We make small robot arms and their control cabinets, and sell both through dealers who build handling, cutting and polishing cells.
The dealers want a six-axis industrial robot arm for workshops that cannot house a large one.

1. It carries 6 kg, gripper included, with the centre of mass 50 mm in front of the tool face. Reach is 915 mm from the base axis to the wrist centre.
2. Speeds: at least 150°/s on the three main axes, 250°/s on the next two and 400°/s at the tool. Travel: base ±150°, forearm roll ±170°, wrist bend ±105°, tool ±320°.
3. Repeatability is ±0.05 mm.
4. Mass is at most 55 kg, so that two people can place it.
5. It stands on our pedestal plate, with four M12 bolts on a 184 mm square. The foot stays within 250 mm square; what carries the sockets may overhang behind.
6. It runs from our 220 V cabinet, which has six servo amplifiers of 10 A peak and a 24 V supply. No axis may drop when power fails.
7. Two air lines (4 mm tube, 6 bar) and eight 24 V signal lines end on the forearm. Nothing may hang outside the arm.
8. Polishing dust and coolant splash: IP54.
9. Two-shift duty, with 6,000 hours before any wiring or wearing part is changed.
10. Dealers must be able to change motors, wearing parts and wiring with hand tools while the arm stays on its pedestal.
11. We plan 300 a year. Factory cost without the cabinet is at most €7,000, and tooling €80,000.
12. We have our own turning, milling, sheet metal, painting and assembly; the machining centre takes work up to 500 mm long. Nearby suppliers offer plastics moulding, forging, foundry work of all kinds, extrusion, grinding, gears, rubber, plating and electronics.

# The design

**What the stretched arm asks of each joint**

I start with the arm held out level. I split the reach into a 20 mm forward offset of the shoulder, a 460 mm upper arm and a 434 mm forearm set 35 mm off the elbow: 20 + 460 + √(35² + 434²) = 915 mm. The tool face lies 98 mm beyond the wrist centre, so the load hangs 1.04 m from the shoulder and asks 6 × 9.81 × 1.04 = 61 N m. I estimate the links at 13, 5.3, 5.4 and 2.1 kg, with their centres about 0.15, 0.47, 0.70 and 0.92 m out. That adds some 100 N m.

J2 therefore needs about 161 N m just to hold. A 750 W motor gives 2.4 N m; through 120:1 at 70% efficiency that is 202 N m, and I rate the joint at 175 continuous and 430 peak. At 200°/s the motor turns at 4,000 rpm.

The other joints follow the same way:

- **J1** carries no weight about its axis, only inertia. With roughly 14 kg m² at full stretch, its 333 N m peak gives 24 rad/s² before the motor's own inertia. It uses 750 W and 100:1.
- **J3** holds about 34 N m of load and 23 of links. It has 67 N m, from 400 W and 100:1.
- **J4 and J5** see the load 148 mm from the wrist centre, 8.7 N m, and under 1 N m of wrist. Each has 17.9 N m, from 100 W and 80:1.
- **J6** needs 2.9 N m if the load sits 50 mm off its axis. It has 11 N m, from 100 W and 50:1.

All six reducers are bought strain wave units with crossed roller output bearings. Planetary gearboxes cost less, but their backlash counts at full stretch: one arc minute over 1.04 m is 0.3 mm, and I have 0.05. Every motor has a spring-applied brake.

**One side drives, the other carries the wires**

A one-sided shoulder would be simpler to cast, but the reducer's bearing would take all the side load and the wires would have to find a way round it. I make the turret a fork. The arm's drum, 139 mm wide, runs between faces 142 mm apart. The reducer sits on one side. On the other, a hollow steel axle turns in a 100 × 125 × 13 mm bearing, and the wires pass through it. That idle cheek must come off, or the drum and its axle could not go in. The elbow repeats this one size smaller.

For J3 I consider a motor low in the upper arm with a belt up to the elbow. It would bring 1.4 kg about 250 mm nearer the shoulder and save 3.4 N m of 161. That does not pay for a long belt and its tensioner, so the motor lies across the elbow housing, on the joint's axis.

J1 and J4 must pass the harness through their centres, so their motors stand beside hollow reducers and drive them by toothed belts. At J1 the motor hangs 70 mm behind the axis inside the base, which keeps the foot at about 220 mm. At J5 a direct motor would add 100 mm to the side of the fork. I lay it across the forearm, 111 mm behind the wrist, with a belt under the cover. J6 is direct, and its reducer's output is the tool face; a separate flange would lengthen the wrist. With six M5 on a 27 mm circle, standard grippers would need an adapter plate, and only screw friction would stop them from turning. I therefore order the face with the hole pattern of ISO 9409-1-31.5-4-M5: four M5 and a 5 mm dowel hole on a 31.5 mm circle, round a 20 mm centre bore. Were the dowel alone to take J6's 33 N m peak, it would bear 2.1 kN, or 107 MPa in shear.

**Castings for 300 arms a year**

The structure needs 15 cast shapes. If a die costs €20,000, die casting takes €300,000 against the €80,000 allowed. Sand patterns cost far less, so the links and covers are sand-cast A356, machined and painted. Iron would weigh 2.7 times as much in the same walls and break the mass limit. Strength is not the issue in the arm's waist: taken as a box 136 mm wide and 120 deep with 5 mm walls, it sees about 5 MPa at J2's peak. The fork, the cheeks' screwed joints and fatigue at the windows have still to be worked out before release.

Sand casting asks for draft, 1.3° here, machining stock and walls of 4 to 6 mm. With its drive-side elbow cheek cast on, the upper arm would be 88 + 460 + 74 = 622 mm long, and our machining centre takes 500. That cheek is therefore bolted and dowelled on like the idle one, and the casting drops to about 445 mm. Its two J2 seats and the drive cheek's joint face are cut in one set-up, which is where the accuracy comes from.

The J1 carrier, motor adapters and input pulleys are turned from 6061. The axles are C45 with ground journals, because bearings sit on them. Motor plates and brackets are laser-cut steel: slots tension the belts, and the laser needs no blanking tools.

**Stops**

At J1 a lug on the turret meets a 14 mm mild steel pin 2° past the travel. The 333 N m peak puts 2.7 kN on it, about 20 mm above its root: some 210 MPa, under its yield of 235. At J2 and J3 a screw head runs in an arc groove and strikes a soft aluminium buffer. A runaway deforms pin or buffer, which is then renewed. J4 and J6 have software limits only.

**Wires, air and sealing**

Fine PTFE wires, screened pairs and two 3 mm hoses lie loose and greased across J1 to J4 and are tied on both sides; only fine wires cross J5. At J1 the bundle is 12.4 mm thick in a 31 mm acetal tube. Its 266 mm free length twists 170°, or 640° per metre, close to what the screened pairs bear. The harness divides at plugs under a hatch in the elbow's back. Power enters through a 400 V connector with 10 A contacts; the largest motors draw an estimated 9.4 A at peak. Lip seals close the reducers, and gaskets or foam the covers.

**Building and servicing it**

The J1 drive is built and its belt tensioned on the bench, then lowered into the base. The turret follows, then the upper arm with its J2 drive, moved sideways onto the fixed cheek before the loose one closes the fork. Forearm, wrist and elbow are built as one unit. A straight driver reaches the J4 output screws through the hatch before the J3 motor goes in. Covers come last. The J4 and J5 belts and the harness plugs are reached behind covers.

**Against the brief**

1. Payload and reach: reach met, 915 mm. Payload to be tested: holding it takes an estimated 161 of J2's 175 N m, a thin margin.
2. Speeds: rated at 175, 200, 200, 300, 300 and 480°/s. Met on J1 to J3, which reach 150°/s within the motors' rated 3,000 rpm; J4 to J6 need 3,333 rpm for their targets, so they are to be tested under load. Travel: met, at ±170°, ±190°, ±120° and ±360°.
3. Repeatability: to be tested.
4. Mass: met by estimate. I budget 40 kg; a sum over the pieces comes nearer 46, of 55 allowed.
5. Pedestal: met, with a foot of about 220 mm where 250 is allowed, and four 13.5 mm holes on the 184 mm square.
6. Supply: not shown on current. J2's peak takes 9.4 of the 10 A at the 70% efficiency I assume, but 10.1 A at 65%; it has to be measured, and the peak torque lowered if it takes more than 10. The brakes need 24 V at 2.4 A and the encoders 5 V at 0.6 A; whether the cabinet provides both is a question to the buyer. Holding on the brakes is to be tested.
7. Air and signals: signals met in number, with eight wires, air missed; both end on top of the forearm, and nothing hangs outside, as all wires and hoses run within castings and covers, but the hoses inside are only 3 mm and pass less air than 4 mm tube. They must become 4 mm tube before release; how the thicker bundle fits, above all between J3's encoder and its hollow axle, and how it twists at J1 and J4 have to be tried. The eight wires fill the tool socket and none is a 0 V return; the buyer must say whether one of them may serve as that.
8. IP54: to be tested.
9. 6,000 hours: to be tested. The J1 and J4 wires work near their twist limit and are the likeliest to fail.
10. Service: missed. The J1 belt and motor come out only through the floor opening or, once the turret is off, from above, so the arm must leave its pedestal or be taken apart. The J2 and J3 motors need their links parted. The J1 and J4 belts encircle the wires, so a harness must be unplugged and drawn out to change either. The J1 motor and belt need a way out at the back of the base, behind the cover with the sockets; its size, a key's reach to the motor plate's screws and the base's strength have to be worked out. J2 and J3 would need new joints, so I ask the buyer whether parting them on the pedestal will do. A cradle must then carry the arm beyond the joint, some 26 kg at J2 and up to 6 more if the gripper stays on, before its screws are loosened. All of this comes before release.
11. Cost and tooling: not costed; prices for castings, patterns, bought units and our own work have to be summed against €7,000 and €80,000 before release. Sand patterns, laser-cut brackets, one 100 W motor for three axes and one forearm cover for both sides serve them.
12. Machining length: met, about 445 mm for the upper arm.

One weakness lies outside the list: the tool face's 40 mm rim stands only 1.5 mm proud of the reducer's front. A gripper must centre in the 20 mm bore, and one that reaches further back over the rim still needs an adapter plate.

The changes under 7 and 10 are not in the model below yet: it still has the 3 mm hoses, and it lacks the J1 motor and belt's way out at the back of the base and the cradle.

design.py (build123d, millimetres) builds the pieces and their assembly, and ends with product, the parts list, where each made piece names the folder of its shop programs. Part 1 of 4:

FILE: design.py
"""Six-axis industrial arm, 6 kg payload, 915 mm reach. The drives lie on the +y side, the cables on the -y side."""

import functools
import math
from typing import NamedTuple

from build123d import *


# ---------------------------------------------------------------- axes
SHOULDER_X, SHOULDER_Z = 20, 410
ARM_LENGTH = 460
ELBOW_OFFSET = 35
FOREARM_LENGTH = 434
FLANGE_X = 98  # wrist centre to tool face
ARM_LEAN = 15
CENTRE, SHOULDER, ELBOW = (0, 0), (SHOULDER_X, SHOULDER_Z), (0, ARM_LENGTH)
ROLL, WRIST = (0, ELBOW_OFFSET), (FOREARM_LENGTH, 0)

# ---------------------------------------------------------------- shop practice
DRAFT = 1.3  # degrees, from the parting plane y = 0
STOCK, RIM_STOCK = 2, 3.5  # on machined faces of castings, and under the thin rims of covers
LEAD_IN = 0.5
FIT, WIDE_FIT, GROUND_FIT = 0.03, 0.08, 0.01  # play of a pilot, off the shaft: as a rule, on the J1 carrier, on an axle
COVER_WALL, COVER_EDGE = 4, 0.8  # the rim ends blunt
GASKET_T, GASKET_GAP = 1, 0.8  # NBR of 40 Shore A, which the cover screws can squeeze so far
GASKET_TAB, GASKET_LAP = 8, 2  # width of the tab that joins an eye to the band, and how far it runs into each
FOAM_T, FOAM_GAP = 1.5, 1  # closed-cell rings under the thin plates, which seat on metal
DOWEL_PRESS = 0.02  # the hole that keeps an m6 dowel is reamed so much under size
DOWEL_SLOT = 0.5  # by which a dowel's slot is longer than wide
PITCH = {3: 0.5, 4: 0.7, 5: 0.8, 6: 1, 8: 1.25, 10: 1.5, 12: 1, 16: 1.5, 20: 1.5, 23: 1}
TAP_DRILL = {3: 2.5, 4: 3.3, 5: 4.2, 6: 5, 8: 6.8, 10: 8.5, 16: 14.5, 20: 18.5}
CLEAR = {3: 3.4, 4: 4.5, 5: 5.5, 6: 6.6, 8: 9}
COUNTERBORE = {3: 6.2, 4: 8, 5: 9.5, 6: 11, 8: 14}
CAP_HEAD = {3: (5.5, 2.5), 4: (7, 3), 5: (8.5, 4), 6: (10, 5), 8: (13, 6), 10: (16, 8)}  # ISO 4762: head, key
SUNK_HEAD = 2.24  # ISO 10642: head across, in thread diameters
AIR_THREAD, AIR_PITCH = 10, 1
EARTH_THREAD, LOCK_WASHER = 8.2, (4.1, 7.6, 0.9)  # depth for an M4 earth screw; DIN 127 B
PIN_D, PIN_L, PIN_SUNK = 4, 8, 4.5  # the dowels that clock a drive in its link
# A joint stands at zero when a 6 mm key drops into the notches on both sides of its gap
ZERO_W, ZERO_L = 6, 4
ZERO_FLOOR = {"J1": 104, "J2": 82.5, "J3": 68, "J4": 57.5, "J5": 43}  # from the axis

# ---------------------------------------------------------------- sculpted links
# A row is one section: place along the link, its two edges, half width, fullness on each edge's side, widest line.
REAR_ROWS = [(-188, 71, 201, 76, 6, 3.1, 138), (-155, 55, 210, 81, 6, 3.2, 135),
             (-110, 39, 216, 85, 6, 3.3, 130), (-30, 33, 218, 88, 6, 3.4, 130)]
TURRET_ROWS = [(222, -107.5, 107.5, 107.5, 2, 2, 0), (255, -106, 106, 106, 2, 2, 0),
               (280, -103, 101, 108, 2.1, 2, 0), (305, -98, 90, 122, 2.6, 2.2, 0),
               (335, -87, 88, 134, 3.9, 3, 4), (370, -73, 100, 140, 5.4, 4.8, 15),
               (SHOULDER_Z, -69, 109, 141, 5.9, 5.9, SHOULDER_X)]
ARM_ROWS = [(0, -88, 88, 95, 7, 7, 0), (50, -86, 78, 82, 7, 6.5, -4), (110, -83, 62, 68, 6, 5.5, -10),
            (170, -82, 47, 68, 5, 4, -14), (210, -81, 41, 72, 4.6, 3.3, -14), (300, -76.5, 43, 91, 4, 3.2, -13),
            (360, -74.5, 56, 110, 3.7, 3.5, -9), (410, -74, 68, 123, 3.9, 3.8, -4), (ARM_LENGTH, -74, 74, 128, 4, 4, 0)]
ELBOW_ROWS = [(0, -73, 73, 90, 8, 8, 0), (36, -65, 81, 73, 7, 3.4, 0), (60, -49, 87, 64, 4, 2.4, 6),
              (88, -34, 92, 60, 2.4, 2.1, 22), (126, -25, 97, 61, 2, 2, 37)]
FOREARM_ROWS = [(115, -60, 60, 60, 2, 2, 0), (145, -64, 64, 66, 2.7, 2.7, 0), (200, -66, 66, 69, 3.4, 3.4, 0),
                (260, -66, 66, 70, 3.7, 3.7, 0), (350, -62, 62, 70, 4.6, 4.6, 0), (400, -53, 53, 70, 5, 5, 0),
                (FOREARM_LENGTH, -49, 49, 70, 5, 5, 0)]

# ---------------------------------------------------------------- base
FOOT, FOOT_T, FOOT_R, FOOT_PITCH, FOOT_HOLE = 220, 19, 15, 184, 13.5
FOOT_DOWELS = [(96, -66), (96, 66)]
FOOT_SEAT, FOOT_SEAT_PITCH, FOOT_SEAT_Z = 100, 234, FOOT_T - 0.6  # a level land at each corner for an ISO 7089 M12 washer
BASE_H, BASE_WALL, FOOT_BLEND = 227, 5, 5
COLUMN = [(109.5, 15), (104, 135), (107.5, BASE_H + 5)]  # radius and height at foot, waist and top
FLOOR_D, FLOOR_T, FLOOR_Z, FLOOR_PCD, FLOOR_OPENING, FLOOR_SEAL = 201, 2, 7, 193, 176, (177, 186)
FLOOR_RELIEF, FLOOR_RELIEF_D, FLOOR_RELIEF_Z = (-33, 0), 120, 13  # the opening's ledge is cut down under the J1 encoder
CARRIER_D, CARRIER_T, CARRIER_FLOOR, CARRIER_CUP, CARRIER_GRIP = 202, 7, 16, 160, 148
CARRIER_PCD, CARRIER_OPENING, LEDGE_T = 188, 178, 10
REAR_SEAM, REAR_END, REAR_PAD, REAR_EDGE_R = -155, -187, -175, 7
REAR_SCREWS = [(y, z) for y in (-70.5, 70.5) for z in (74, 178)]
REAR_GRIP = 12  # left under the heads, which lie in open scallops
BUFFER_X, BUFFER_Z, BUFFER_WALL, BUFFER_GRIP = -122, 216, 2, 0.5
STOP_PIN_D, STOP_PIN_H = 14, 30
STOP_PIN_SUNK, STOP_PIN_PLAY, STOP_PIN_SCREW = 25, 0.1, (0, 197)
BASE_EARTH_X, BASE_EARTH = -146, (-69, 112)
POWER_PLUG, SIGNAL_PLUG = (-35, 120), (15, 164)
POWER_FIXING, POWER_CUTOUT = (32, 70), (35, 52)  # size 6B bulkhead housing
POWER_FRAME, POWER_MODULE, POWER_EARTH = (35, 51, 3), (34.2, 29.4), (12, 7)  # Han-Modular 6B frame, its double module, an earth terminal
HOOD_W, HOOD_H, HOOD_L, BULKHEAD_L, GLAND_TILT = 43, 58, 66, 18, 20
AIR_INLETS = [(40, 166), (55, 166)]
CELL_D, CELL_L, CELLS, CLIP_ARM, CLIP_T = 14.5, 50, [(-34, 161), (-18, 187)], 13, 1.2  # ER14505
CELL_SCREWS = [(y, z + s * CLIP_ARM) for (y, z), s in zip(CELLS, (1, -1))]
EARTH_SCREW = (-62, 135)
BOARD_L, BOARD_W, BOARD_T, BOARD_SPOT, BOARD_FIXING = 70, 80, 1.6, (25, 117), (60, 70)

# ---------------------------------------------------------------- turret
TURRET_Z, TURRET_WALL = BASE_H + 1, 5.5
SHOULDER_GAP, SHOULDER_SEAM, CHEEK_Z = 71, 114, 265  # inner faces, cover seams, foot of the loose cheek
SADDLE_Z, SADDLE_EDGE_Z, SADDLE_R = 286, 276, 28
DRUM_LAND_Z = 306  # above it the fixed cheek is faced, since the upper arm's drum runs close beside it
LID, LID_R, LID_T, LID_FIXING, LID_OPENING, LID_SEAL = (126, 118), 16, 2, (104, 86), 111, (111, 117)
LUG = [(98, 229), (128, 229), (128, 236), (98, 270)]
LUG_W, LUG_BLEND = 15, 4
TURRET_CHEEK_SCREWS, TURRET_CHEEK_DOWELS = [(-55, 279), (55, 279)], [(-42, 272), (42, 272)]
TURRET_WINDOW, WINDOW_SEAL = (0, 276, 36, 15.5), (46, 21, 3.5)  # cable way into the cheek: middle and size; its seal's size and band
CLIP_D, CLIP_W, CLIP_Y, CLIP_SPACER = 12.5, 10, -40, (4, 18, 6, 7)  # holds the cables at the top of J1
SHOULDER_SCREWS = [(-9, 475), (64, 467), (87, 393), (36, 323), (-50, 335), (-52, 405)]
TURRET_TAB, TURRET_EARTH = (0, 329), (-25, 343)

# ---------------------------------------------------------------- upper arm
ARM_WALL, DRUM_HALF = 5, SHOULDER_GAP - 1.5
ELBOW_GAP, ELBOW_SEAM, ARM_CHEEK_Z, HORN_Z = 63, 104, 207, 340
CROTCH_TOP = 385
CROTCH = [(-100, 215, 9), (-50, 274, 2.5), (-10, 262, 0), (25, 211, 2.5), (60, 140, 6.5), (100, 62, 5)]  # back to front: floor and flare
CROTCH_SHAPE = [(ELBOW_GAP, 0), (53, 0.45), (31, 0.8), (0, 1)]  # half width at each share of its depth
ARM_CHEEK_SCREWS, ARM_CHEEK_BOLTS = [(-4, 218), (-52, 218)], [(13, 303), (-58, 296)]
ARM_CHEEK_DOWELS = [(5, 316), (-56, 312)]
# With its drive cheek cast on, the arm would be 622 long, too long for the machining centre; so that cheek is bolted on too
DRIVE_CHEEK_SCREWS, DRIVE_CHEEK_BOLTS = [(-2, 226), (-46, 226)], [(9, 284), (-55, 296)]
DRIVE_CHEEK_DOWELS, DRIVE_CHEEK_Z, DRIVE_HORN_Z = [(12, 262), (-58, 262)], 180, 355
ARM_WINDOW = (-25, 280, 36, 56)
BEAD_X, BEAD_FROM, BEAD_TO, BEAD_R, BEAD_H = -26, 135, 335, 2.5, 0.9
ELBOW_SCREWS = [(47, 490), (43, 422), (10, 364), (-55, 410), (-35, 504)]
ARM_TAB = (-26, 387)

# ---------------------------------------------------------------- elbow housing, forearm and wrist
ELBOW_WALL, ELBOW_HALF, NOSE_X = 4.5, ELBOW_GAP - 1.5, 120
# The hatch in the elbow's back lets a straight driver reach the J4 output screws, and a hand the plugs and ties
HATCH_ANGLE, HATCH_SPAN, HATCH_HALF, HATCH_R, HATCH_WALL = 147, 100, 56.5, 70.5, 4
HATCH_OPENING, HATCH_CORNER, HATCH_SCREW_Y, HATCH_SCREW_STEP = (92, 84), 12, 52.5, 43
HATCH_T, HATCH_FOAM, HATCH_GAP = 1.5, 3, 2
FOREARM_X, FOREARM_WALL, FOREARM_SEAM = NOSE_X + 1, 4.5, 54
FORK_GAP, FORK_WALL = 42.5, 6
FORK_LAND = 94  # across the faced lands in the fork, between which the wrist's hub runs
FORK_ROOT = [(335, 75), (370, 20)]  # the slanted back of the fork, upper half
FORK_STEPS, FORK_BLEND = [(0, 30), (14, 36), (28, FORK_GAP)], 2.8  # forward shift and half width; radius
FOREARM_SCREWS = [(x, s * z) for x, z in ((146, 34), (254, 50), (351, 49), (436, 39.5)) for s in (1, -1)] + [(473.5, 0)]
AIR_X, AIR_Y, SOCKET_X, USER_Z = 228, 10, 263, 57
FOREARM_TAB, FOREARM_EARTH = (364, -26), (367, 16)
WRIST_R, WRIST_HALF, WRIST_NOSE_D, WRIST_TAIL, WRIST_TAIL_D, WRIST_WALL = 46, FORK_GAP - 1.5, 80, 57, 52, 4
WRIST_BLEND = 5
WRIST_SHELF_X, WRIST_SHELF_Y = -6, (-30, -23)  # behind the J5 bearing, for the bracket that holds the J6 leads
# The tool face is the output of the size 17 cup unit itself, drilled as ISO 9409-1-31.5-4-M5:
# a 40 h8 pilot, a 20 H7 centre, and four M5 and a 5 H7 dowel hole on 31.5.
FLANGE_PILOT, FLANGE_PROUD, FLANGE_BORE, FLANGE_PCD, FLANGE_THREAD, FLANGE_DOWEL = 40, 1.5, 20, 31.5, 5, 5


class Servo(NamedTuple):
    frame: float
    pilot: float
    pcd: float
    thread: int
    flange: float
    shaft: float
    shaft_l: float
    key: float
    end_thread: int
    stator_l: float
    brake: tuple  # diameter, length
    encoder: tuple
    plug: str  # for the three phases and earth
    rear: bool = False  # its sockets look backward, beside the encoder


class Reducer(NamedTuple):
    od: float
    flange: float
    pcd: float
    count: int
    thread: int
    upper: float  # body across, on the output side
    lower: float  # and on the input side
    depth: float
    height: float  # of the output face
    out_d: float
    out_pcd: float
    out_count: int
    wave: float  # wave generator across


class Belt(NamedTuple):
    pitch: float
    width: float
    teeth: int  # on both pulleys
    centres: float
    rim: float  # pulley flanges across
    line: float  # middle of the belt above the motor's face
    bore: float  # of the reducer's input shaft
    end_d: float
    end_l: float
    pcd: float
    count: int
    thread: int
    pulley_l: float


class Idler(NamedTuple):
    bore: float
    od: float
    width: float
    axle_bore: float
    flange_d: float
    flange_t: float
    pcd: float
    count: int
    thread: int
    neck_d: float
    neck_l: float
    mouth: float = 0  # bore of the thicker end that carries a cable bracket
    start: float = 0  # share of a pitch by which the screws are turned, to clear what is fixed behind the wall
    end_play: float = 0  # between the axle's shoulder and an inner ring that floats


class Stop(NamedTuple):
    radius: float  # from the joint's axis
    angle: float  # where the pin stands in its groove with the arm upright and stretched
    d: float
    depth: float  # of the groove
    thread: int
    stud: float
    buffer: tuple = ()  # from its screw to the end of its nose, width of the nose, thickness


class Bracket(NamedTuple):
    t: float
    width: float
    foot: float
    leg: float
    tie: float  # height of the notches on the leg
    neck: float  # left between them
    holes: list
    angle: float = 90  # by which the leg is bent
    slots: tuple = ()  # in the leg: height and place across, and the sizes these two ways
    relief: tuple = ()  # width that is cut from one side of the foot, and up to which height on the leg

    @property
    def openings(self):
        return [*[(self.tie, s * self.width / 2, NOTCH_W, self.width - self.neck) for s in (1, -1) if self.tie], *self.slots]

    @property
    def leg_at(self):
        return Rot(0, self.angle - 90, 0)


SERVO_750 = Servo(80, 70, 90, 6, 9, 19, 35, 6, 5, 82, (60, 24), (44, 19), "Mini-Fit 2x2")
SERVO_400 = Servo(60, 50, 70, 5, 7, 14, 30, 5, 5, 72, (48, 22), (40, 22), "Mini-Fit 2x2")
SERVO_100 = Servo(40, 30, 46, 4, 5, 8, 25, 3, 3, 56, (38, 24), (36, 20), "Micro-Fit 2x2")
SHAFT_SHOULDER, TERMINAL_H, TERMINAL_W, TERMINAL_L, REAR_TERMINAL_L = 4, 6, 22, 23, 32
BRAKE_PLUG, ENCODER_PLUG = "JST PA 2", "JST GH 6"
SOCKETS = {"Mini-Fit 2x2": (10.1, 10.1, 9.2), "Micro-Fit 2x2": (7.4, 7.4, 6.2), BRAKE_PLUG: (6.5, 5.8, 4.7), ENCODER_PLUG: (9.3, 4.7, 3.2)}
J1 = Reducer(142, 11, 132, 12, 5, 120, 120, 32.5, 26, 110, 100, 16, 79)
J2 = Reducer(142, 11, 132, 12, 5, 120, 110, 19, 26, 110, 100, 16, 79)
J3 = Reducer(110, 9, 102, 12, 4, 90, 85, 18, 22, 84, 77, 16, 61)
J4 = Reducer(80, 7, 74, 12, 3, 65, 64, 28.5, 21, 60, 54, 16, 41)
J5 = Reducer(70, 3.5, 63, 10, 3, 56, 50, 1, 24, 48, 33, 12, 41)
J6 = Reducer(79, 7, 71, 6, 4, 63, 51, 10, 22, 50, FLANGE_PCD, 4, 41)
# At J5 the twelve screws hold 65 N m by friction, and two dowels alone bear the 43 N m peak at 86 MPa.
J5_DOWELS = [(-20, 0), (20, 0)]
# They are pressed into the wrist body and slide into radial slots in the output: the pilot centres, and they only drive
J5_SLOT_DEPTH, J5_SLOT_PLAY, J5_SLOT_LEAD = 4, 0.02, 0.3
OUTPUT_PILOT = 2.5  # depth of the recess that centres a link on an output
J1_BELT = Belt(5, 15, 40, 70, 68, 23, 36, 54, 7, 45, 6, 4, 19.5)
J4_BELT = Belt(3, 6, 36, 39, 37, 18, 19, 32, 7, 25.5, 6, 3, 7.5)
J5_BELT = Belt(3, 6, 30, 111, 32, 20.5, 4, 20, 2.5, 13, 3, 3, 7.5)
HTD = {5: (0.57, 2.2, 1.65, 1.2), 3: (0.38, 1.3, 0.95, 0.8)}  # pitch line to land, groove depth, groove radius, back
J2_IDLER = Idler(100, 125, 13, 92, 134, 5, 120, 6, 5, 103.5, 2.5, 84)
J3_IDLER = Idler(80, 100, 10, 74, 110, 5, 98, 6, 4, 85, 2.5, 66, 0.25)
J5_IDLER = Idler(40, 52, 7, 34, 64, 3, 54, 4, 3, 44, 7.5, end_play=0.5)
AXLE_SPIGOT, AXLE_LIP = 6, 8  # lengths of the ground spigot and of the thicker mouth
SEAL_TURRET, SEAL_32, SEAL_25, SEAL_17, SEAL_WRIST = (150, 170, 8), (120, 140, 7), (90, 105, 6), (65, 75, 7), (56, 64, 5)
CARRIER_RING = (197, 2)
J2_RING, J3_RING, MOTOR_CORD = (114, 2), (89, 1.5), 1  # O-rings: bore and cord under a reducer, cord round a motor's pilot
J1_SEAT, J2_SEAT, J3_SEAT, J5_SEAT, J6_SEAT = 213, 77, 73, FORK_GAP + FORK_WALL + J5.flange, 67
J2_FLOOR, J3_FLOOR, J6_FLOOR = 12, 10, 6  # from the back of the reducer to the motor's face
J2_SPIGOT, J3_SPIGOT, J6_SPIGOT, J6_ADAPTER_FIXING = 120, 93, 64, (18, 54)
J5_MOTOR_X = FOREARM_LENGTH - J5_BELT.centres
J1_PLATE_T, SMALL_PLATE_T, TENSION = 6, 4, 3  # the slots let a motor slide by TENSION
J1_SPACER, J4_SPACER = (6, 50, 10, 10), (4, 25, 6, 7)  # thread, length, stud, across flats
J1_MOTOR_Z = J1_SEAT - CARRIER_FLOOR - J1_SPACER[1] - J1_PLATE_T
J4_MOTOR_X, J5_MOTOR_Y = FOREARM_X + J4.depth + J4_SPACER[1] + SMALL_PLATE_T, 39
J1_POSTS = [(x, s * y) for x, y in ((-33, 58), (0, 67)) for s in (1, -1)]
J4_POSTS = [(x, y) for x in (-13, 13) for y in (-24, 24)]
J5_POSTS = [(x, y) for x in (-12, 12) for y in (-31, 31)]
J1_OUT, J2_OUT, J3_OUT = J1_SEAT + J1.height, J2_SEAT + J2.height, J3_SEAT + J3.height
J4_OUT, J5_OUT = FOREARM_X - J4.height, J5_SEAT - J5.height
J1_HUB, J4_HUB, J5_HUB = 10, 7, 4  # the walls that are screwed to these outputs
# The stops hold the drives' peak torque elastically. A runaway at full speed, reach and load deforms them, and they are then renewed:
#   J1   95 J bend the mild steel pin by 33 degrees at 13 kN; the turret's lug bears 15 kN
#   J2  112 J upset a soft aluminium buffer by 6.7 mm (5.1 degrees) at 21 kN at most; the M10 12.9 screw that strikes it shears at 42 kN
#   J3   22 J upset one by 2.6 mm (2.4 degrees) at 10 kN at most; the M8 screw shears at 27 kN
J2_STOP, J3_STOP = Stop(75, 90, 16, 9.5, 10, 20, (26, 11, 10)), Stop(61, 90, 13, 7, 8, 12, (17, 10, 6))
J5_STOP = Stop(38.5, 135, 6, 5.5, 6, 12)
# Forward from the upright, stretched arm. The links would meet at 130 on J2, and at -124 and 163 on J3
J2_RANGE, J3_RANGE, J5_RANGE, OVERRUN = (-100, 124), (-119, 160), (-120, 120), 0.5
BEARING_BACK = 3  # wall behind an idle bearing
TUBE_FLANGE = 3
J1_TUBE, J4_TUBE = (76, 62, 90, 34, 31), (40, 33, 69, 18, 16)  # flange seat, screw circle, length, outside, bore
BRACKET_W, BRACKET_PITCH = 22, 12
BRACKET_HOLES, BRACKET_OFF = 13, 6  # from the leg to the holes; from the cable's axis to the leg
BASE_BRACKET = Bracket(2, BRACKET_W, 20, 115, 110, 12, [(BRACKET_HOLES, s * BRACKET_PITCH / 2) for s in (1, -1)])
ROLL_BRACKET = BASE_BRACKET._replace(leg=95, tie=90)
# At J2 and J3 the axle's bracket and the cheek's both aim the cables at one point of the axis, so their bow keeps its length.
AXLE_BRACKET, AXLE_BRACKET_OVERHANG = Bracket(1, 15, 8.5, 17, 12, 9, [(4.8, 4), (4.8, -4)], 50), 1.5
AXLE_BRACKET_ANGLES = {J2_IDLER: 90, J3_IDLER: -5}  # about opposite the cheek's bracket in the middle of the range
TURRET_BRACKET = Bracket(1.5, 20, 25, 16, 11, 11, [(20, s * BRACKET_PITCH / 2) for s in (1, -1)], 20)
ARM_BRACKET = Bracket(1.5, 20, 51, 24, 19, 11, [(46, s * BRACKET_PITCH / 2) for s in (1, -1)], 13)
ELBOW_TIES, TIE_BRIDGE, TIE_SLOT = (15.5, 49.5), 11, (2.5, 6)  # the cables from J3 and those to J4 cross the leg
ELBOW_BRACKET = Bracket(2, 18, 20, 60, 0, 0, [(15, 5), (15, -5)], slots=[(h + s * TIE_BRIDGE / 2, 0, *TIE_SLOT) for h in ELBOW_TIES for s in (1, -1)])
ELBOW_PLUGS = {"phases": ("Micro-Fit 2x6", (41, 7, 19.5, 7.5)), "controls": ("Micro-Fit 2x7", (18, 7, 22.5, 7.5)),
               "encoders": ("Micro-Fit 2x9", (36.5, -7, 28.5, 7.5)), "air1": ("fitting", (17.5, -7, 5, 5)), "air2": ("fitting", (10.5, -7, 5, 5))}
PLUG_BRACKET = Bracket(2, 27, 23, 53, 0, 0, [(10, -6), (19, -6)], slots=[slot for _, slot in ELBOW_PLUGS.values()], relief=(12, 4.5))
HATCH_BRACKET = Bracket(2, 18, 14, 18.5, 13, 10, [(9.5, 5), (9.5, -5)], 20)  # takes the strain off the plugs
ELBOW_BRACKET_SPOT, HATCH_BRACKET_SPOT, PLUG_BRACKET_SPOT = (-18, 36), (-48, 12), (-50.5, 11)
WRIST_BRACKET, WRIST_BRACKET_X = Bracket(1, 13, 10.5, 19, 14.5, 5, [(7.5, 3.2), (7.5, -3.2)]), -2.5
TAB_T, TAB_RISE, TAB_FOOT, TAB_L, TAB_TIE = 1, 5, 5, 25, 18
NOTCH_W, NOTCH_D = 5, 5


# ================================================================ sculpting
ALONG_X = Location(Plane((0, 0, 0), x_dir=(0, 0, 1), z_dir=(1, 0, 0)))
SLOPE = math.tan(math.radians(DRAFT))
UP = (Align.CENTER, Align.CENTER, Align.MIN)
FAR = 700


def quarter(at, mid, edge, half, n, side):
    """A quarter of a section, from the parting line to the widest line. n = 2 is an ellipse, 6 nearly square."""
    reach, way, lean = abs(edge - mid), math.copysign(1, edge - mid), SLOPE * min(n - 2, 1)
    points, step = [], math.pi / 16
    for k in range(9):
        c, s = abs(math.cos(k * step)), math.sin(k * step)
        size = (c ** n + s ** n) ** (-1 / n)
        y = half * s * size
        points.append((mid + way * (reach - lean * y) * c * size, side * y, at))
    ways = [Vector(-way * lean, side, 0) * half * step, Vector(-way, 0, 0) * (reach - lean * half) * step]
    return Edge.make_spline(points, ways, parameters=list(range(9)), scale=False)


def outline(at, low, high, half, n_low, n_high, mid):
    return [quarter(at, mid, edge, half, n, side)
            for edge, n, side in ((high, n_high, 1), (low, n_low, 1), (low, n_low, -1), (high, n_high, -1))]


def row_at(rows, at, ends):
    """The section at any place, on curves through the rows that never overshoot and run level into a round end."""
    rates = [[(v - u) / (b[0] - a[0]) for u, v in zip(a, b)] for a, b in zip(rows, rows[1:])]
    level = [1, 0, 0, 0, 0, 0, 0]
    inner = [[2 * p * q / (p + q) if p * q > 0 else 0 for p, q in zip(a, b)] for a, b in zip(rates, rates[1:])]
    slopes = [level if ends[0] else rates[0], *inner, level if ends[1] else rates[-1]]
    k = sum(row[0] < at for row in rows[1:-1])
    h = rows[k + 1][0] - rows[k][0]
    t = (at - rows[k][0]) / h
    return [(1 + 2 * t) * (1 - t) ** 2 * a + t * (1 - t) ** 2 * h * p + t * t * (3 - 2 * t) * b + t * t * (t - 1) * h * q
            for a, b, p, q in zip(rows[k], rows[k + 1], slopes[k], slopes[k + 1])]


def sculpt(rows, ends=(False, False), wall=0):
    """A smooth solid along z; a true end is closed by half a turn about y. With a wall: the room inside."""
    length = rows[-1][0] - rows[0][0]
    count = max(round(length / 26), 8)
    places = sorted([*range(count + 1), *[0.12, 0.45] * ends[0], *[count - 0.45, count - 0.12] * ends[1]])
    laid = [row_at(rows, rows[0][0] + length * k / count, ends) for k in places]
    for row in laid:
        ahead = row_at(rows, row[0] + 0.001, ends)
        for i, way in ((1, 1), (2, -1), (3, -1)):
            row[i] += way * wall * math.hypot(1, round((ahead[i] - row[i]) / 0.001, 2))
    faces = list(Solid.make_loft([Wire(outline(*row)) for row in laid]).faces())
    for row, closed, turn in zip((laid[0], laid[-1]), ends, (1, -1)):
        if closed:
            faces = [f for f in faces if f.geom_type != GeomType.PLANE or abs(f.center().Z - row[0]) > 1]
            faces += [Face.revolve(edge, 180, Axis((row[6], 0, row[0]), (0, turn, 0))) for edge in outline(*row)[::3]]
    return Solid(Shell(faces))


def block(x=(-FAR, FAR), y=(-FAR, FAR), z=(-FAR, FAR)):
    return Solid.make_box(x[1] - x[0], y[1] - y[0], z[1] - z[0], Plane((x[0], y[0], z[0])))


# ================================================================ places and machined features
def seat(way, at, spot=CENTRE):
    """A place on the face that looks along way ("+Y") at that coordinate; spot gives the other two, in their order."""
    axis = "XYZ".index(way[1])
    origin, out = list(spot), [0, 0]
    origin.insert(axis, at)
    out.insert(axis, 1 if way[0] == "+" else -1)
    return Location(Plane(tuple(origin), x_dir=(0, 1, 0) if axis == 0 else (1, 0, 0), z_dir=tuple(out)))


def seats(way, at, spots):
    return [seat(way, at, spot) for spot in spots]


def polar(radius, angle, centre=CENTRE):
    return centre[0] + radius * math.cos(math.radians(angle)), centre[1] + radius * math.sin(math.radians(angle))


def ring(pcd, count, centre=CENTRE, start=0.5):
    """A circle of holes, the first a share of a pitch from the first axis."""
    return [polar(pcd / 2, 360 * (k + start) / count, centre) for k in range(count)]


def corners(size, centre=CENTRE):
    return [(centre[0] + a * size[0] / 2, centre[1] + b * size[1] / 2) for a in (-1, 1) for b in (-1, 1)]


def boss(way, start, end, d, spot=CENTRE, draft=2):
    """A cast stub, d across at start, that narrows toward end."""
    length = abs(end - start)
    cone = Solid.make_cone(d / 2, d / 2 - length * math.tan(math.radians(draft)), length)
    return cone.moved(seat(("+" if end > start else "-") + way, start, spot))


def pad(spot, centre, start, end, d):
    """A screw boss along y that is drawn out, away from the centre, to meet the wall."""
    out = Vector(spot[0] - centre[0], 0, spot[1] - centre[1])
    with BuildSketch(Plane((spot[0], start, spot[1]), x_dir=out, z_dir=(0, 1, 0)), mode=Mode.PRIVATE) as plan:
        with Locations((d / 4, 0)):
            SlotCenterToCenter(d / 2, d)
    return Solid.extrude_taper(plan.sketch.face(), (0, end - start, 0), 1)


def roof(way, at, half):
    """All that lies beyond an end face's stock, which has draft toward both sides."""
    ridge = STOCK + half * SLOPE
    points = [(-200, ridge - 200 * SLOPE), (0, ridge), (200, ridge - 200 * SLOPE), (200, 90), (-200, 90)]
    wedge = Solid.extrude(Face(Wire.make_polygon([(-FAR, y, z) for y, z in points])), (2 * FAR, 0, 0))
    return wedge.moved(seat(way, at) * Rot(0, 0, 90 * (way[1] == "X")))


def shelf(y, z, width):
    """All that lies on the -y side of y and above a ledge which falls, with draft, to z at that width."""
    points = [(y, z + width * SLOPE), (y - 200, z + (width - 200) * SLOPE), (y - 200, FAR), (y, FAR)]
    return Solid.extrude(Face(Wire.make_polygon([(-FAR, *p) for p in points])), (2 * FAR, 0, 0))


def spun(profile):
    """A solid of revolution about z from (radius, height) corners."""
    return Solid.revolve(Face(Wire.make_polygon([(r, 0, z) for r, z in profile])), 360, Axis.Z)


def arch(inner, outer, span, half):
    """Part of a tube about y, span degrees wide, with its crown on +z."""
    strip = Face(Wire.make_polygon([(0, -half, inner), (0, half, inner), (0, half, outer), (0, -half, outer)]))
    return Solid.revolve(strip.rotate(Axis.Y, -span / 2), span, Axis.Y)


class Cut(NamedTuple):
    """A machined feature. The tool comes from way and cuts from top to floor, which are coordinates on that axis.

    Kinds: face, recess, bore (with a lead-in), in line (bored through another bore), back (a spot face behind a bore),
    side (a land behind an edge, cut by a disc from outside), groove, drill, counterbore, countersink, ream, tap.
    """
    name: str
    kind: str
    way: str
    top: float
    floor: float
    d: float  # for a face: twice its corner radius
    spots: list  # a face has two opposite corners; a groove its centre, radius and two angles
    blind: bool = False
    fine: float = 0  # the pitch of a fine thread
    through: float = 0  # the bore by which a disc gets to a back face, where that is much narrower than the face

    @property
    def pitch(self):
        return self.fine or PITCH[self.d]

    @property
    def tap_drill(self):
        return self.d - self.fine if self.fine else TAP_DRILL.get(self.d)


def cutters(cut):
    """The solids that a feature takes away."""
    r, h = cut.d / 2, abs(cut.top - cut.floor)
    if cut.kind == "face":
        (a, b), (c, d) = cut.spots
        plan = Face.make_rect(abs(c - a), abs(d - b))
        plan = plan.fillet_2d(r, plan.vertices())
        return [Solid.extrude(plan, (0, 0, h)).moved(seat(cut.way, cut.floor, ((a + c) / 2, (b + d) / 2)))]
    if cut.kind == "groove":
        centre, radius, start, end = cut.spots
        with BuildSketch(mode=Mode.PRIVATE) as slot:
            SlotArc(Edge.make_circle(radius, start_angle=start, end_angle=end), cut.d)
        return [Solid.extrude(slot.face(), (0, 0, h)).moved(seat("-Y", max(cut.top, cut.floor), centre))]
    core = cut.tap_drill / 2 if cut.kind == "tap" else round(cut.d - 0.2, 1) / 2
    deep = h + (2 * cut.pitch if cut.kind == "tap" else 1)
    lead = {"bore": LEAD_IN, "countersink": (SUNK_HEAD * cut.d - CLEAR.get(cut.d, 0)) / 2}.get(cut.kind)
    r = CLEAR[cut.d] / 2 if cut.kind == "countersink" else r
    mouth = [(r + lead, 0), (r, -lead)] if lead else [(r, 0)]
    point = [(core, -h), (core, -deep), (0, -deep - 0.6 * core)] if cut.blind else [(0, -h)]
    tool = spun([(0, 0), *mouth, (r, -h), *point])
    return [tool.moved(place * Rot(0, 0, 37)) for place in seats(cut.way, cut.top, cut.spots)]


def machine(cuts):
    """Takes the features from the part that is being built."""
    add([tool for cut in cuts for tool in cutters(cut)], mode=Mode.SUBTRACT)


def mirrored(cuts):
    """The same features on the other side of y = 0."""
    return [c._replace(way={"+Y": "-Y", "-Y": "+Y"}[c.way], top=-c.top, floor=-c.floor) for c in cuts]


def output_cuts(name, way, mouth, out, gear, seal, centre):
    """The stepped recess over a reducer: room for its flange screws, the lip seal's seat and the output's pilot."""
    s = 1 if way[0] == "+" else -1
    pilot, lip = out + s * OUTPUT_PILOT, out + s * (OUTPUT_PILOT + seal[2])
    return [Cut(f"{name} flange room", "bore", way, mouth, lip, gear.od + 3, [centre]),
            Cut(f"{name} seal seat H8", "bore", way, lip, pilot, seal[1], [centre]),
            Cut(f"{name} output pilot H7", "bore", way, pilot, out, gear.out_d, [centre])]


def axle_cuts(name, face, wall, idler, centre):
    """The axle's pilot is cut from the drive side, in one set-up with the drive's own bore."""
    return [Cut(f"{name} axle flange seat", "bore", "-Y", -face, idler.flange_t - face, idler.flange_d + 0.5, [centre]),
            Cut(f"{name} axle pilot, rough", "back", "+Y", wall + 1 - face, idler.flange_t - 1 - face, idler.bore - 0.4, [centre]),
            Cut(f"{name} axle pilot H7", "in line", "+Y", wall + 1 - face, idler.flange_t - face, idler.bore, [centre]),
            Cut(f"{name} axle threads", "tap", "-Y", idler.flange_t - face, wall - face, idler.thread, ring(idler.pcd, idler.count, centre, idler.start))]


def rim_cuts(seam, field, thread, spots):
    """The face and the threads for a cover on the +y side."""
    return [Cut("cover face", "face", "+Y", seam + STOCK + 1, seam, 50, field),
            Cut("cover threads", "tap", "+Y", seam, seam - 2 * thread, thread, spots, True)]


def cover_cuts(seam, field, thread, spots, grip, crown):
    rim = seam + GASKET_GAP
    return [Cut("rim", "face", "-Y", rim - RIM_STOCK - 1, rim, 50, field),
            Cut("counterbores", "counterbore", "+Y", crown, rim + grip, COUNTERBORE[thread], spots),
            Cut("screw holes", "drill", "-Y", rim, rim + grip, CLEAR[thread], spots)]


def stop_angles(stop, travel, beyond=0):
    """Where the pin stands when it strikes, at each end of the travel, or so many degrees beyond."""
    return stop.angle - travel[1] - OVERRUN - beyond, stop.angle - travel[0] + OVERRUN + beyond


def groove_angles(stop, travel):
    reach = stop.buffer[0] + stop.d / 2 if stop.buffer else 0
    return stop_angles(stop, travel, 2 * math.degrees(math.asin(reach / (2 * stop.radius))))


def stop_cuts(name, way, face, centre, stop, travel):
    """The arc in a face on the idle side in which the next link's stop pin runs, and the threads for a buffer at each end."""
    angles, floor = groove_angles(stop, travel), -face + (stop.depth if way == "-Y" else -stop.depth)
    ends = Cut(f"{name} buffer threads", "tap", way, floor, floor - 6.8, 3, [polar(stop.radius, a, centre) for a in angles], True)
    return [Cut(f"{name} stop groove", "groove", way, -face, floor, stop.d + 1, [centre, stop.radius, *angles]), *[ends] * bool(stop.buffer)]


def zero_notch(axis, way, face, centre, angle):
    """One half of a joint's zero mark, in the rim of the face that looks along way."""
    out, length = 1 if way[0] == "+" else -1, 10
    size = (ZERO_W, length) if angle % 180 else (length, ZERO_W)
    middle = polar(ZERO_FLOOR[axis] + length / 2, angle, centre)
    return Cut(f"{axis} zero notch", "face", way, face + out, face - out * ZERO_L, 3.2, corners(size, middle)[::3])


def clocking_hole(name, way, face, pcd):
    depth = (PIN_SUNK + 0.5) * (1 if way[0] == "+" else -1)
    return Cut(f"{name} dowel hole", "ream", way, face, face - depth, PIN_D - DOWEL_PRESS, [(pcd / 2, 0)], True)


def cheek_threads(way, face, d, engaged, spots):
    """Threads for a cheek's screws, which engage two diameters or more."""
    return Cut("cheek threads", "tap", way, face, face - math.copysign(engaged + 1.5 * PITCH[d], face), d, spots, True)


def dowel_slot(way, top, floor, d, spot):
    """A seat that holds a dowel by its flanks, and leaves it free along x, toward the other dowel of the pair."""
    return Cut("dowel slot H8", "face", way, top, floor, d, corners((d + DOWEL_SLOT, d), spot)[::3])


def cheek_dowel_cuts(face, depth, d, spots):
    """A loose cheek swings on its first dowel until its seat has found the bearing."""
    return [Cut("dowel hole H7", "ream", "+Y", -face, -face - depth, d, spots[:1]),
            Cut("dowel hole with play", "drill", "+Y", -face, -face - depth, d + 0.2, spots[1:])]


def window(size, start, end):
    """A cored cable way along y."""
    plan = Face.make_rect(*size[2:])
    plan = plan.fillet_2d(7, plan.vertices())
    return Solid.extrude_taper(plan, (0, 0, abs(end - start)), 1.5).moved(seat("+Y" if end > start else "-Y", start, size[:2]))


# ================================================================ castings
# Each has a form (its outside as cast), a room (what the core or the mould leaves hollow) and its machined features.
def casting(form, room, cuts):
    with BuildPart() as piece:
        add(form)
        add(room, mode=Mode.SUBTRACT)
        machine(cuts)
    return piece.part


# ---------------------------------------------------------------- base
CARRIER_Z = BASE_H - CARRIER_T
REAR_FIELD = [(-100, 35), (100, 230)]


@functools.cache
def rear_skin(wall=0):
    return sculpt(REAR_ROWS, wall=wall).moved(ALONG_X)


def column(wall=0):
    with BuildPart() as post:
        with BuildSketch(Plane.XZ):
            with BuildLine():
                side = ThreePointArc(*[(r - wall, z) for r, z in COLUMN])
                Polyline(side @ 1, (0, COLUMN[2][1]), (0, COLUMN[0][1]), side @ 0)
            make_face()
        revolve(axis=Axis.Z)
    return post.part


def foot_blend():
    """The cove between column and foot; it runs out where the column meets the foot's edges."""
    with BuildPart() as blend:
        add(column(0.1))
        Cylinder(FOOT / 2 + 10, FOOT_T + 1.5, align=UP)
        fillet(blend.edges(Select.NEW), FOOT_BLEND)
        add(spun([(0, FOOT_T - 1), (FOOT / 2 + 5, FOOT_T - 1), (FOOT / 2 - 6, FOOT_T + 11), (0, FOOT_T + 11)]), mode=Mode.INTERSECT)
        with BuildSketch():
            half = FOOT / 2 - 3.6
            side = [(half, -half), (half * (1 + SLOPE), 0), (half, half)]
            Polygon(*side, *[(-x, -y) for x, y in side], align=None)
        extrude(amount=2 * FOOT_T, mode=Mode.INTERSECT)
    return blend.part


def base_form():
    with BuildPart() as foot:
        with BuildSketch(Plane.XY.offset(-6)) as plan:
            half, ridge = FOOT / 2 - 1, FOOT / 2 * (1 + SLOPE) - 1  # draft on the foot's ends and top
            Polygon((ridge, -5), (half, FOOT / 2), (-half, FOOT / 2), (-ridge, -5), align=None)
            fillet(plan.vertices().group_by(Axis.Y)[-1], FOOT_R)
        extrude(amount=2 * FOOT_T)
        split(bisect_by=Plane((0, FOOT_PITCH / 2, FOOT_T), z_dir=(0, SLOPE, 1)), keep=Keep.BOTTOM)
        fillet(foot.faces().sort_by(Axis.Z)[-1].edges().sort_by(Axis.Y)[1:], 2.5)
        split(bisect_by=Plane.XZ, keep=Keep.BOTTOM)
        mirror(about=Plane.XZ)
    with BuildPart() as form:
        add(column())
        add(rear_skin())
        fillet(form.edges(Select.NEW), 8)
        add([foot.part, foot_blend()])
        add(boss("Z", BUFFER_Z - 14, BUFFER_Z + STOCK, 26, (BUFFER_X, 0), 6))
        add([roof("-Z", 0, FOOT / 2), block(z=(BASE_H + STOCK, FAR)), roof("-X", REAR_SEAM, 81)], mode=Mode.SUBTRACT)
    return form.part


def base_room():
    with BuildPart() as room:
        add(rear_skin(BASE_WALL))
        add([boss("X", REAR_END - 5, REAR_SEAM + 15, 15, spot, 1) for spot in REAR_SCREWS], mode=Mode.SUBTRACT)
        add([boss("Z", BUFFER_Z, BUFFER_Z - STOP_PIN_SUNK - 6, 33, (BUFFER_X, 0), 3),
             boss("X", BASE_EARTH_X + 14, BASE_EARTH_X - STOCK, 22, BASE_EARTH)], mode=Mode.SUBTRACT)
        add(column(BASE_WALL))
        add(boss("Z", CARRIER_Z - LEDGE_T, BASE_H + 9, 213, draft=1), mode=Mode.SUBTRACT)
        add(spun([(0, -30), (FLOOR_OPENING / 2, -30), (FLOOR_OPENING / 2, 40), (CARRIER_OPENING / 2, 160),
                  (CARRIER_OPENING / 2, CARRIER_Z + STOCK), (CARRIER_D / 2 - STOCK, CARRIER_Z + STOCK),
                  (CARRIER_D / 2 - STOCK, BASE_H + STOCK), (FOOT / 2 + 4, BASE_H + STOCK), (FOOT / 2 + 4, BASE_H + 30), (0, BASE_H + 30)]))
    return room.part


BASE_CUTS = [
    Cut("sole", "face", "-Z", -6, 0, 50, [(-130, -130), (130, 130)]),
    Cut("front datum edge", "face", "-Z", 0, FOOT_T + 2.5, 17, [(FOOT / 2 - 0.4, -110), (FOOT / 2 + 21, 110)]),
    Cut("floor plate recess", "bore", "-Z", 0, FLOOR_Z, FLOOR_D + 1, [CENTRE]),
    Cut("floor seal step", "recess", "-Z", FLOOR_Z, FLOOR_Z + FOAM_GAP, FLOOR_SEAL[1], [CENTRE]),
    Cut("relief under the J1 encoder", "back", "-Z", FLOOR_RELIEF_Z, FLOOR_RELIEF_Z + 2 * STOCK, FLOOR_RELIEF_D, [FLOOR_RELIEF]),
    Cut("floor plate threads", "tap", "-Z", FLOOR_Z, FLOOR_Z + 4.8, 3, ring(FLOOR_PCD, 6), True),
    Cut("floor bolt holes", "drill", "-Z", 0, FOOT_T + 1, FOOT_HOLE, corners((FOOT_PITCH, FOOT_PITCH))),
    Cut("floor bolt seats", "side", "-Z", FOOT_SEAT_Z, FOOT_SEAT_Z + 5, FOOT_SEAT, corners((FOOT_SEAT_PITCH, FOOT_SEAT_PITCH))),
    Cut("floor dowel holes H7", "ream", "-Z", 0, 10, 8, FOOT_DOWELS, True),
    Cut("top", "face", "+Z", BASE_H + 6, BASE_H, 50, [(-115, -115), (115, 115)]),
    Cut("carrier seat H7", "bore", "+Z", BASE_H, CARRIER_Z, CARRIER_D, [CENTRE]),
    Cut("carrier threads", "tap", "+Z", CARRIER_Z, CARRIER_Z - LEDGE_T, 5, ring(CARRIER_PCD, 12)),
    clocking_hole("carrier", "+Z", CARRIER_Z, CARRIER_PCD),
    zero_notch("J1", "+Z", BASE_H, CENTRE, 90),
    Cut("stop pin seat", "counterbore", "+Z", BUFFER_Z + 8, BUFFER_Z, 25, [(BUFFER_X, 0)]),
    Cut("stop pin pocket", "counterbore", "+Z", BUFFER_Z + 3, BUFFER_Z - STOP_PIN_SUNK, STOP_PIN_D, [(BUFFER_X, 0)]),
    Cut("stop pin set screw", "tap", "-X", BUFFER_X - 16, BUFFER_X - 5, 5, [STOP_PIN_SCREW]),
    Cut("earth seat", "counterbore", "-X", BASE_EARTH_X - STOCK - 1, BASE_EARTH_X, 12, [BASE_EARTH]),
    Cut("earth thread", "tap", "-X", BASE_EARTH_X, BASE_EARTH_X + EARTH_THREAD, 4, [BASE_EARTH], True),
    Cut("cover face", "face", "-X", REAR_SEAM - 5, REAR_SEAM, 50, REAR_FIELD),
    Cut("cover threads", "tap", "-X", REAR_SEAM, REAR_SEAM + 9, 4, REAR_SCREWS, True),
]


def make_base():
    return casting(base_form(), base_room(), BASE_CUTS)


REAR_RIM, BOARD_SCREWS = REAR_SEAM - GASKET_GAP, corners(BOARD_FIXING[::-1], BOARD_SPOT)


def connector_cover_form():
    def section(x, inset=0):
        at, low, high, half, *rest = row_at(REAR_ROWS, x, (False, False))
        return Wire(outline(at, low + inset, high - inset, half - inset, *rest)).moved(ALONG_X)
    start = REAR_END - 1.6 + REAR_EDGE_R
    edge = [section(start - along, REAR_EDGE_R - across) for along, across in (polar(REAR_EDGE_R, a) for a in (15, 40, 65, 90))]
    side = [section(start + (REAR_RIM + STOCK - start) * k / 3) for k in range(4)]
    with BuildPart() as form:
        add([Solid.make_loft(edge), Solid.make_loft(side)])
    return form.part

def connector_cover_room():
    with BuildPart() as room:
        add(rear_skin(BASE_WALL))
        add(block(x=(-FAR, REAR_END + 6)), mode=Mode.SUBTRACT)
        add([boss("X", REAR_END, REAR_SEAM + 5, 18, spot) for spot in REAR_SCREWS], mode=Mode.SUBTRACT)
        add([boss("X", REAR_END, REAR_PAD + STOCK, 11, spot) for spot in (*CELL_SCREWS, EARTH_SCREW)], mode=Mode.SUBTRACT)
        add([boss("X", REAR_END, REAR_PAD + STOCK, 8.5, spot) for spot in BOARD_SCREWS], mode=Mode.SUBTRACT)
    return room.part


CONNECTOR_COVER_CUTS = [
    Cut("rim", "face", "+X", REAR_RIM + STOCK + 1, REAR_RIM, 50, REAR_FIELD),
    Cut("boss faces", "counterbore", "+X", REAR_PAD + STOCK + 1, REAR_PAD, 12, [*CELL_SCREWS, EARTH_SCREW, *BOARD_SCREWS]),
    Cut("board threads", "tap", "+X", REAR_PAD, REAR_PAD - 6, 3, BOARD_SCREWS, True),
    Cut("clip and earth threads", "tap", "+X", REAR_PAD, REAR_PAD - EARTH_THREAD, 4, [*CELL_SCREWS, EARTH_SCREW], True),
    Cut("screw holes", "drill", "+X", REAR_RIM, REAR_RIM - REAR_GRIP, CLEAR[4], REAR_SCREWS),
    Cut("connector face", "face", "-X", REAR_END - STOCK, REAR_END, 50, REAR_FIELD),
    Cut("power socket window", "face", "-X", REAR_END, REAR_END + 7, 9, corners(POWER_CUTOUT, POWER_PLUG)[::3]),
    Cut("power socket threads", "tap", "-X", REAR_END, REAR_END + 6, 4, corners(POWER_FIXING, POWER_PLUG)),
    Cut("signal socket thread", "tap", "-X", REAR_END, REAR_END + 6, 20, [SIGNAL_PLUG]),
    Cut("air inlet threads", "tap", "-X", REAR_END, REAR_END + 6, AIR_THREAD, AIR_INLETS, fine=AIR_PITCH),
    Cut("counterbores", "counterbore", "-X", REAR_END, REAR_RIM - REAR_GRIP, COUNTERBORE[5], REAR_SCREWS),
]


@functools.cache
def make_connector_cover():
    return casting(connector_cover_form(), connector_cover_room(), CONNECTOR_COVER_CUTS)


# ---------------------------------------------------------------- turret
SHOULDER_FIELD = [(-110, 275), (120, 510)]
J2_BEARING_Y = DRUM_HALF + J2_IDLER.neck_l + J2_IDLER.width + 0.5  # the bearing floats by the last figure
J3_BEARING_Y = ELBOW_HALF + J3_IDLER.neck_l + J3_IDLER.width + 0.5
TURRET_TAB_Y, ARM_TAB_Y = -J2_BEARING_Y - BEARING_BACK, -J3_BEARING_Y - BEARING_BACK


@functools.cache
def turret_skin(wall=0):
    return sculpt(TURRET_ROWS, (False, True), wall)


def saddle(grow=0):
    """The gap between the turret's cheeks: a round-cornered trough whose floor falls away in front and behind."""
    with BuildPart() as gap:
        with BuildSketch(Plane.YZ):
            with Locations((0, SADDLE_EDGE_Z - grow)):
                RectangleRounded(2 * (SHOULDER_GAP + grow), 400, SADDLE_R + grow, align=(Align.CENTER, Align.MIN))
        extrude(amount=200, both=True)
        with BuildSketch(Plane.XZ):
            flat, top = LID[0] / 2 + 2, SADDLE_Z + 1.6 - grow
            Polygon((-flat - 60, top - 20), (flat + 60, top - 20), (flat, top), (-flat, top), align=None)
        extrude(amount=100, both=True, mode=Mode.SUBTRACT)
    return gap.part


def saddle_core():
    """That gap as cast, with stock on the fixed cheek."""
    with BuildPart() as gap:
        add(saddle())
        add(block(y=(SHOULDER_GAP - STOCK, FAR), z=(DRUM_LAND_Z + STOCK, FAR)), mode=Mode.SUBTRACT)
    return gap.part


def turret_blank():
    """The turret before the core takes the gap between its cheeks."""
    with BuildPart() as lug:
        with BuildSketch(Plane.XZ):
            Polygon(*LUG, align=None)
        extrude(amount=LUG_W / 2, both=True)
        fillet(lug.edges().filter_by(lambda e: e.center().X > LUG[0][0] + 1 and e.center().Z > LUG[0][1] + 1), 2.5)
    with BuildPart() as blank:
        add(turret_skin())
        add([block(y=(SHOULDER_SEAM + STOCK, FAR)), roof("-Z", TURRET_Z, 108),
             shelf(-SHOULDER_GAP - STOCK, CHEEK_Z + STOCK, 35), shelf(-40, SADDLE_EDGE_Z + SADDLE_R - 9, 35)], mode=Mode.SUBTRACT)
        add(lug.part)
        fillet(blank.edges(Select.NEW).filter_by(lambda e: e.center().Z > LUG[0][1] + 1), LUG_BLEND)
    return blank.part


def turret_room():
    with BuildPart() as room:
        add(turret_skin(TURRET_WALL))
        hub = J1_OUT + J1_HUB + STOCK
        add([saddle(7), shelf(10 - SHOULDER_GAP, CHEEK_Z - TURRET_WALL, 35), boss("Y", 160, 60, 182, SHOULDER, 1),
             *[boss("Y", -SHOULDER_GAP, 27 - SHOULDER_GAP, 32, (x * 0.9, z - 3)) for x, z in TURRET_CHEEK_SCREWS],
             spun([(0, 200), (150, 200), (150, TURRET_Z + 15), (75, TURRET_Z + 15), (66, hub), (0, hub)]),
             *[boss("Z", SADDLE_Z, SADDLE_Z - 9, 13, spot, 10) for spot in corners(LID_FIXING)],
             *[boss("Y", 160, 75, 22, spot, 3) for spot in SHOULDER_SCREWS[3:5]]], mode=Mode.SUBTRACT)
        seal, lip, tube = SEAL_TURRET[1] / 2 - STOCK, J1_OUT - OUTPUT_PILOT - STOCK, J1_TUBE[0] / 2 - STOCK
        add(spun([(0, TURRET_Z - 30), (seal, TURRET_Z - 30), (seal, lip), (tube, lip), (tube, hub + 5),
                  (LID_OPENING / 2 - STOCK, hub + 5), (LID_OPENING / 2 - STOCK, SADDLE_Z + 10), (0, SADDLE_Z + 10)]))
        add(window(TURRET_WINDOW, -45, -SHOULDER_GAP - 12))
        add(boss("Y", 60, J2_OUT - OUTPUT_PILOT - STOCK, SEAL_32[1] - STOCK, SHOULDER))
        add(boss("Y", 60, SHOULDER_SEAM + 22, 82, SHOULDER))
    return room.part


TURRET_CUTS = [
    Cut("underside", "face", "-Z", TURRET_Z - 6, TURRET_Z, 50, [(-118, -118), (118, 118)]),
    Cut("J1 seal seat H8", "bore", "-Z", TURRET_Z, J1_OUT - OUTPUT_PILOT, SEAL_TURRET[1], [CENTRE]),
    Cut("J1 output pilot H7", "bore", "-Z", J1_OUT - OUTPUT_PILOT, J1_OUT, J1.out_d, [CENTRE]),
    zero_notch("J1", "-Z", TURRET_Z, CENTRE, 90),
    Cut("cable tube seat", "bore", "-Z", J1_OUT, J1_OUT + J1_HUB + 3, J1_TUBE[0], [CENTRE]),
    Cut("J1 output holes", "drill", "-Z", J1_OUT, J1_OUT + J1_HUB, CLEAR[5], ring(J1.out_pcd, J1.out_count)),
    Cut("lid seat", "face", "+Z", SADDLE_Z + 6, SADDLE_Z, 2 * LID_R, corners((LID[0] + 1, LID[1] + 1))[::3]),
    Cut("J1 screw face", "recess", "+Z", SADDLE_Z, J1_OUT + J1_HUB, LID_OPENING, [CENTRE]),
    Cut("lid seal step", "recess", "+Z", SADDLE_Z, SADDLE_Z - FOAM_GAP, LID_SEAL[1], [CENTRE]),
    Cut("lid threads", "tap", "+Z", SADDLE_Z, SADDLE_Z - 4.8, 3, corners(LID_FIXING), True),
    Cut("cable clip thread", "tap", "+Z", J1_OUT + J1_HUB, J1_OUT, CLIP_SPACER[0], [(CLIP_ARM, CLIP_Y)]),
    Cut("cheek face", "face", "-Y", -112, -SHOULDER_GAP, 20, [(-110, CHEEK_Z), (110, CHEEK_Z + 45)]),
    cheek_threads("-Y", -SHOULDER_GAP, 8, 16, TURRET_CHEEK_SCREWS),
    Cut("cheek dowel holes", "ream", "-Y", -SHOULDER_GAP, 8 - SHOULDER_GAP, 6 - DOWEL_PRESS, TURRET_CHEEK_DOWELS, True),
    Cut("drum land", "face", "-Y", SHOULDER_GAP - STOCK - 1, SHOULDER_GAP, 50, [(-115, DRUM_LAND_Z), (125, 515)]),
    *output_cuts("J2", "-Y", SHOULDER_GAP, J2_OUT, J2, SEAL_32, SHOULDER),
    zero_notch("J2", "-Y", SHOULDER_GAP, SHOULDER, 180),
    *rim_cuts(SHOULDER_SEAM, SHOULDER_FIELD, 4, SHOULDER_SCREWS),
    Cut("J2 output holes", "drill", "+Y", SHOULDER_SEAM, J2_OUT, CLEAR[5], ring(J2.out_pcd, J2.out_count, SHOULDER)),
]


def make_turret():
    return casting(turret_blank(), [saddle_core(), turret_room()], TURRET_CUTS)


def tab_holes(spot, along=0):
    """The two holes of a tie tab, side by side along the first or second axis."""
    return [polar(BRACKET_PITCH / 2, 90 * along + turn, spot) for turn in (0, 180)]


def cheek_form(skin, gap, seam, foot):
    """The slice of a link's skin between the inner face of its idle cheek and the cover."""
    with BuildPart() as form:
        add(skin)
        with BuildSketch(Plane.YZ):
            inside, outside, low = STOCK - gap, -seam - STOCK, foot - STOCK
            Polygon((outside, low + (inside - outside) * SLOPE), (inside, low), (inside, FAR), (outside, FAR), align=None)
        extrude(amount=200, both=True, mode=Mode.INTERSECT)
    return form.part


def turret_cheek_form():
    return cheek_form(turret_skin(), SHOULDER_GAP, SHOULDER_SEAM, CHEEK_Z)


def turret_cheek_room():
    with BuildPart() as room:
        add(turret_skin(TURRET_WALL))
        add(block(y=(-FAR, 3 - SHOULDER_SEAM)), mode=Mode.SUBTRACT)
        extrude(room.faces().sort_by(Axis.Y)[0], amount=20, dir=(0, -1, 0))  # a square-edged mouth
        add([block(y=(-SHOULDER_GAP - 6, FAR)), block(z=(0, CHEEK_Z + 6)),
             boss("Y", -60, TURRET_TAB_Y - 1.6, 180, SHOULDER),
             *[boss("Y", -160, -75, 38, (x * 0.9, z)) for x, z in TURRET_CHEEK_SCREWS],
             *[pad(spot, SHOULDER, -160, -75, 16) for spot in SHOULDER_SCREWS]], mode=Mode.SUBTRACT)
        add(boss("Y", -100, -48, J2_IDLER.od - 9, SHOULDER))
        add(window((*TURRET_WINDOW[:3], TURRET_WINDOW[3] - 1), -SHOULDER_GAP - 14, -54))
    return room.part


TURRET_CHEEK_CUTS = [
    Cut("inner face", "face", "+Y", STOCK + 1 - SHOULDER_GAP, -SHOULDER_GAP, 50, [(-115, 245), (125, 515)]),
    Cut("J2 bearing seat H7", "bore", "+Y", -SHOULDER_GAP, -J2_BEARING_Y, J2_IDLER.od, [SHOULDER]),
    Cut("window seal recess", "face", "+Y", -SHOULDER_GAP, -SHOULDER_GAP - FOAM_GAP, 18,
        corners((WINDOW_SEAL[0] + 1, WINDOW_SEAL[1] + 1), TURRET_WINDOW[:2])[::3]),
    *stop_cuts("J2", "+Y", SHOULDER_GAP, SHOULDER, J2_STOP, J2_RANGE),
    Cut("screw holes", "drill", "+Y", -SHOULDER_GAP, -SHOULDER_GAP - 9, CLEAR[8], TURRET_CHEEK_SCREWS),
    *cheek_dowel_cuts(SHOULDER_GAP, 30, 6, TURRET_CHEEK_DOWELS),
    *mirrored(rim_cuts(SHOULDER_SEAM, SHOULDER_FIELD, 4, SHOULDER_SCREWS)),
    Cut("counterbores", "counterbore", "-Y", -104, -SHOULDER_GAP - 9, COUNTERBORE[8], TURRET_CHEEK_SCREWS),
    Cut("tie tab seat", "counterbore", "-Y", TURRET_TAB_Y - 2, TURRET_TAB_Y, 28, [TURRET_TAB]),
    Cut("tie tab threads", "tap", "-Y", TURRET_TAB_Y, TURRET_TAB_Y + 6, 3, tab_holes(TURRET_TAB), True),
    Cut("earth seat", "counterbore", "-Y", TURRET_TAB_Y - 2, TURRET_TAB_Y, 28, [TURRET_EARTH]),
    Cut("earth thread", "tap", "-Y", TURRET_TAB_Y, TURRET_TAB_Y + EARTH_THREAD, 4, [TURRET_EARTH], True),
    Cut("foot", "face", "+Y", -SHOULDER_GAP, -SHOULDER_GAP - 37, 17, [(-100, CHEEK_Z - 21), (100, CHEEK_Z + 0.5)]),
]


def make_turret_cheek():
    return casting(turret_cheek_form(), turret_cheek_room(), TURRET_CHEEK_CUTS)


def cover_form(skin, seam, wall=0):
    """The cap of a link's skin beyond the seam, with straight stock under its rim."""
    edge = 0 if wall else COVER_EDGE
    with BuildPart() as form:
        add(skin(wall))
        add(block(y=(seam + GASKET_GAP + edge, FAR)), mode=Mode.INTERSECT)
        extrude(form.faces().sort_by(Axis.Y)[0], amount=RIM_STOCK + edge, dir=(0, -1, 0))
    return form.part


def cover_room(skin, seam, spots, d):
    with BuildPart() as room:
        add(cover_form(skin, seam, COVER_WALL))
        add([boss("Y", seam + 30, seam - 4, d + 2, spot) for spot in spots], mode=Mode.SUBTRACT)
    return room.part


COVER_GRIP = {4: 4.4, 3: 2.4}  # left under a cover screw's head
SHOULDER_COVER = (turret_skin, SHOULDER_SEAM, SHOULDER_SCREWS, 15)
SHOULDER_COVER_CUTS = cover_cuts(SHOULDER_SEAM, SHOULDER_FIELD, 4, SHOULDER_SCREWS, COVER_GRIP[4], 138)


@functools.cache
def make_left_shoulder_cover():
    return casting(cover_form(*SHOULDER_COVER[:2]), cover_room(*SHOULDER_COVER), SHOULDER_COVER_CUTS)


def other_hand(part):
    with BuildPart() as piece:
        mirror(part, about=Plane.XZ)
    return piece.part


def make_right_shoulder_cover():
    return other_hand(make_left_shoulder_cover())


# ---------------------------------------------------------------- upper arm
ELBOW_FIELD = [(-85, 320), (85, 545)]
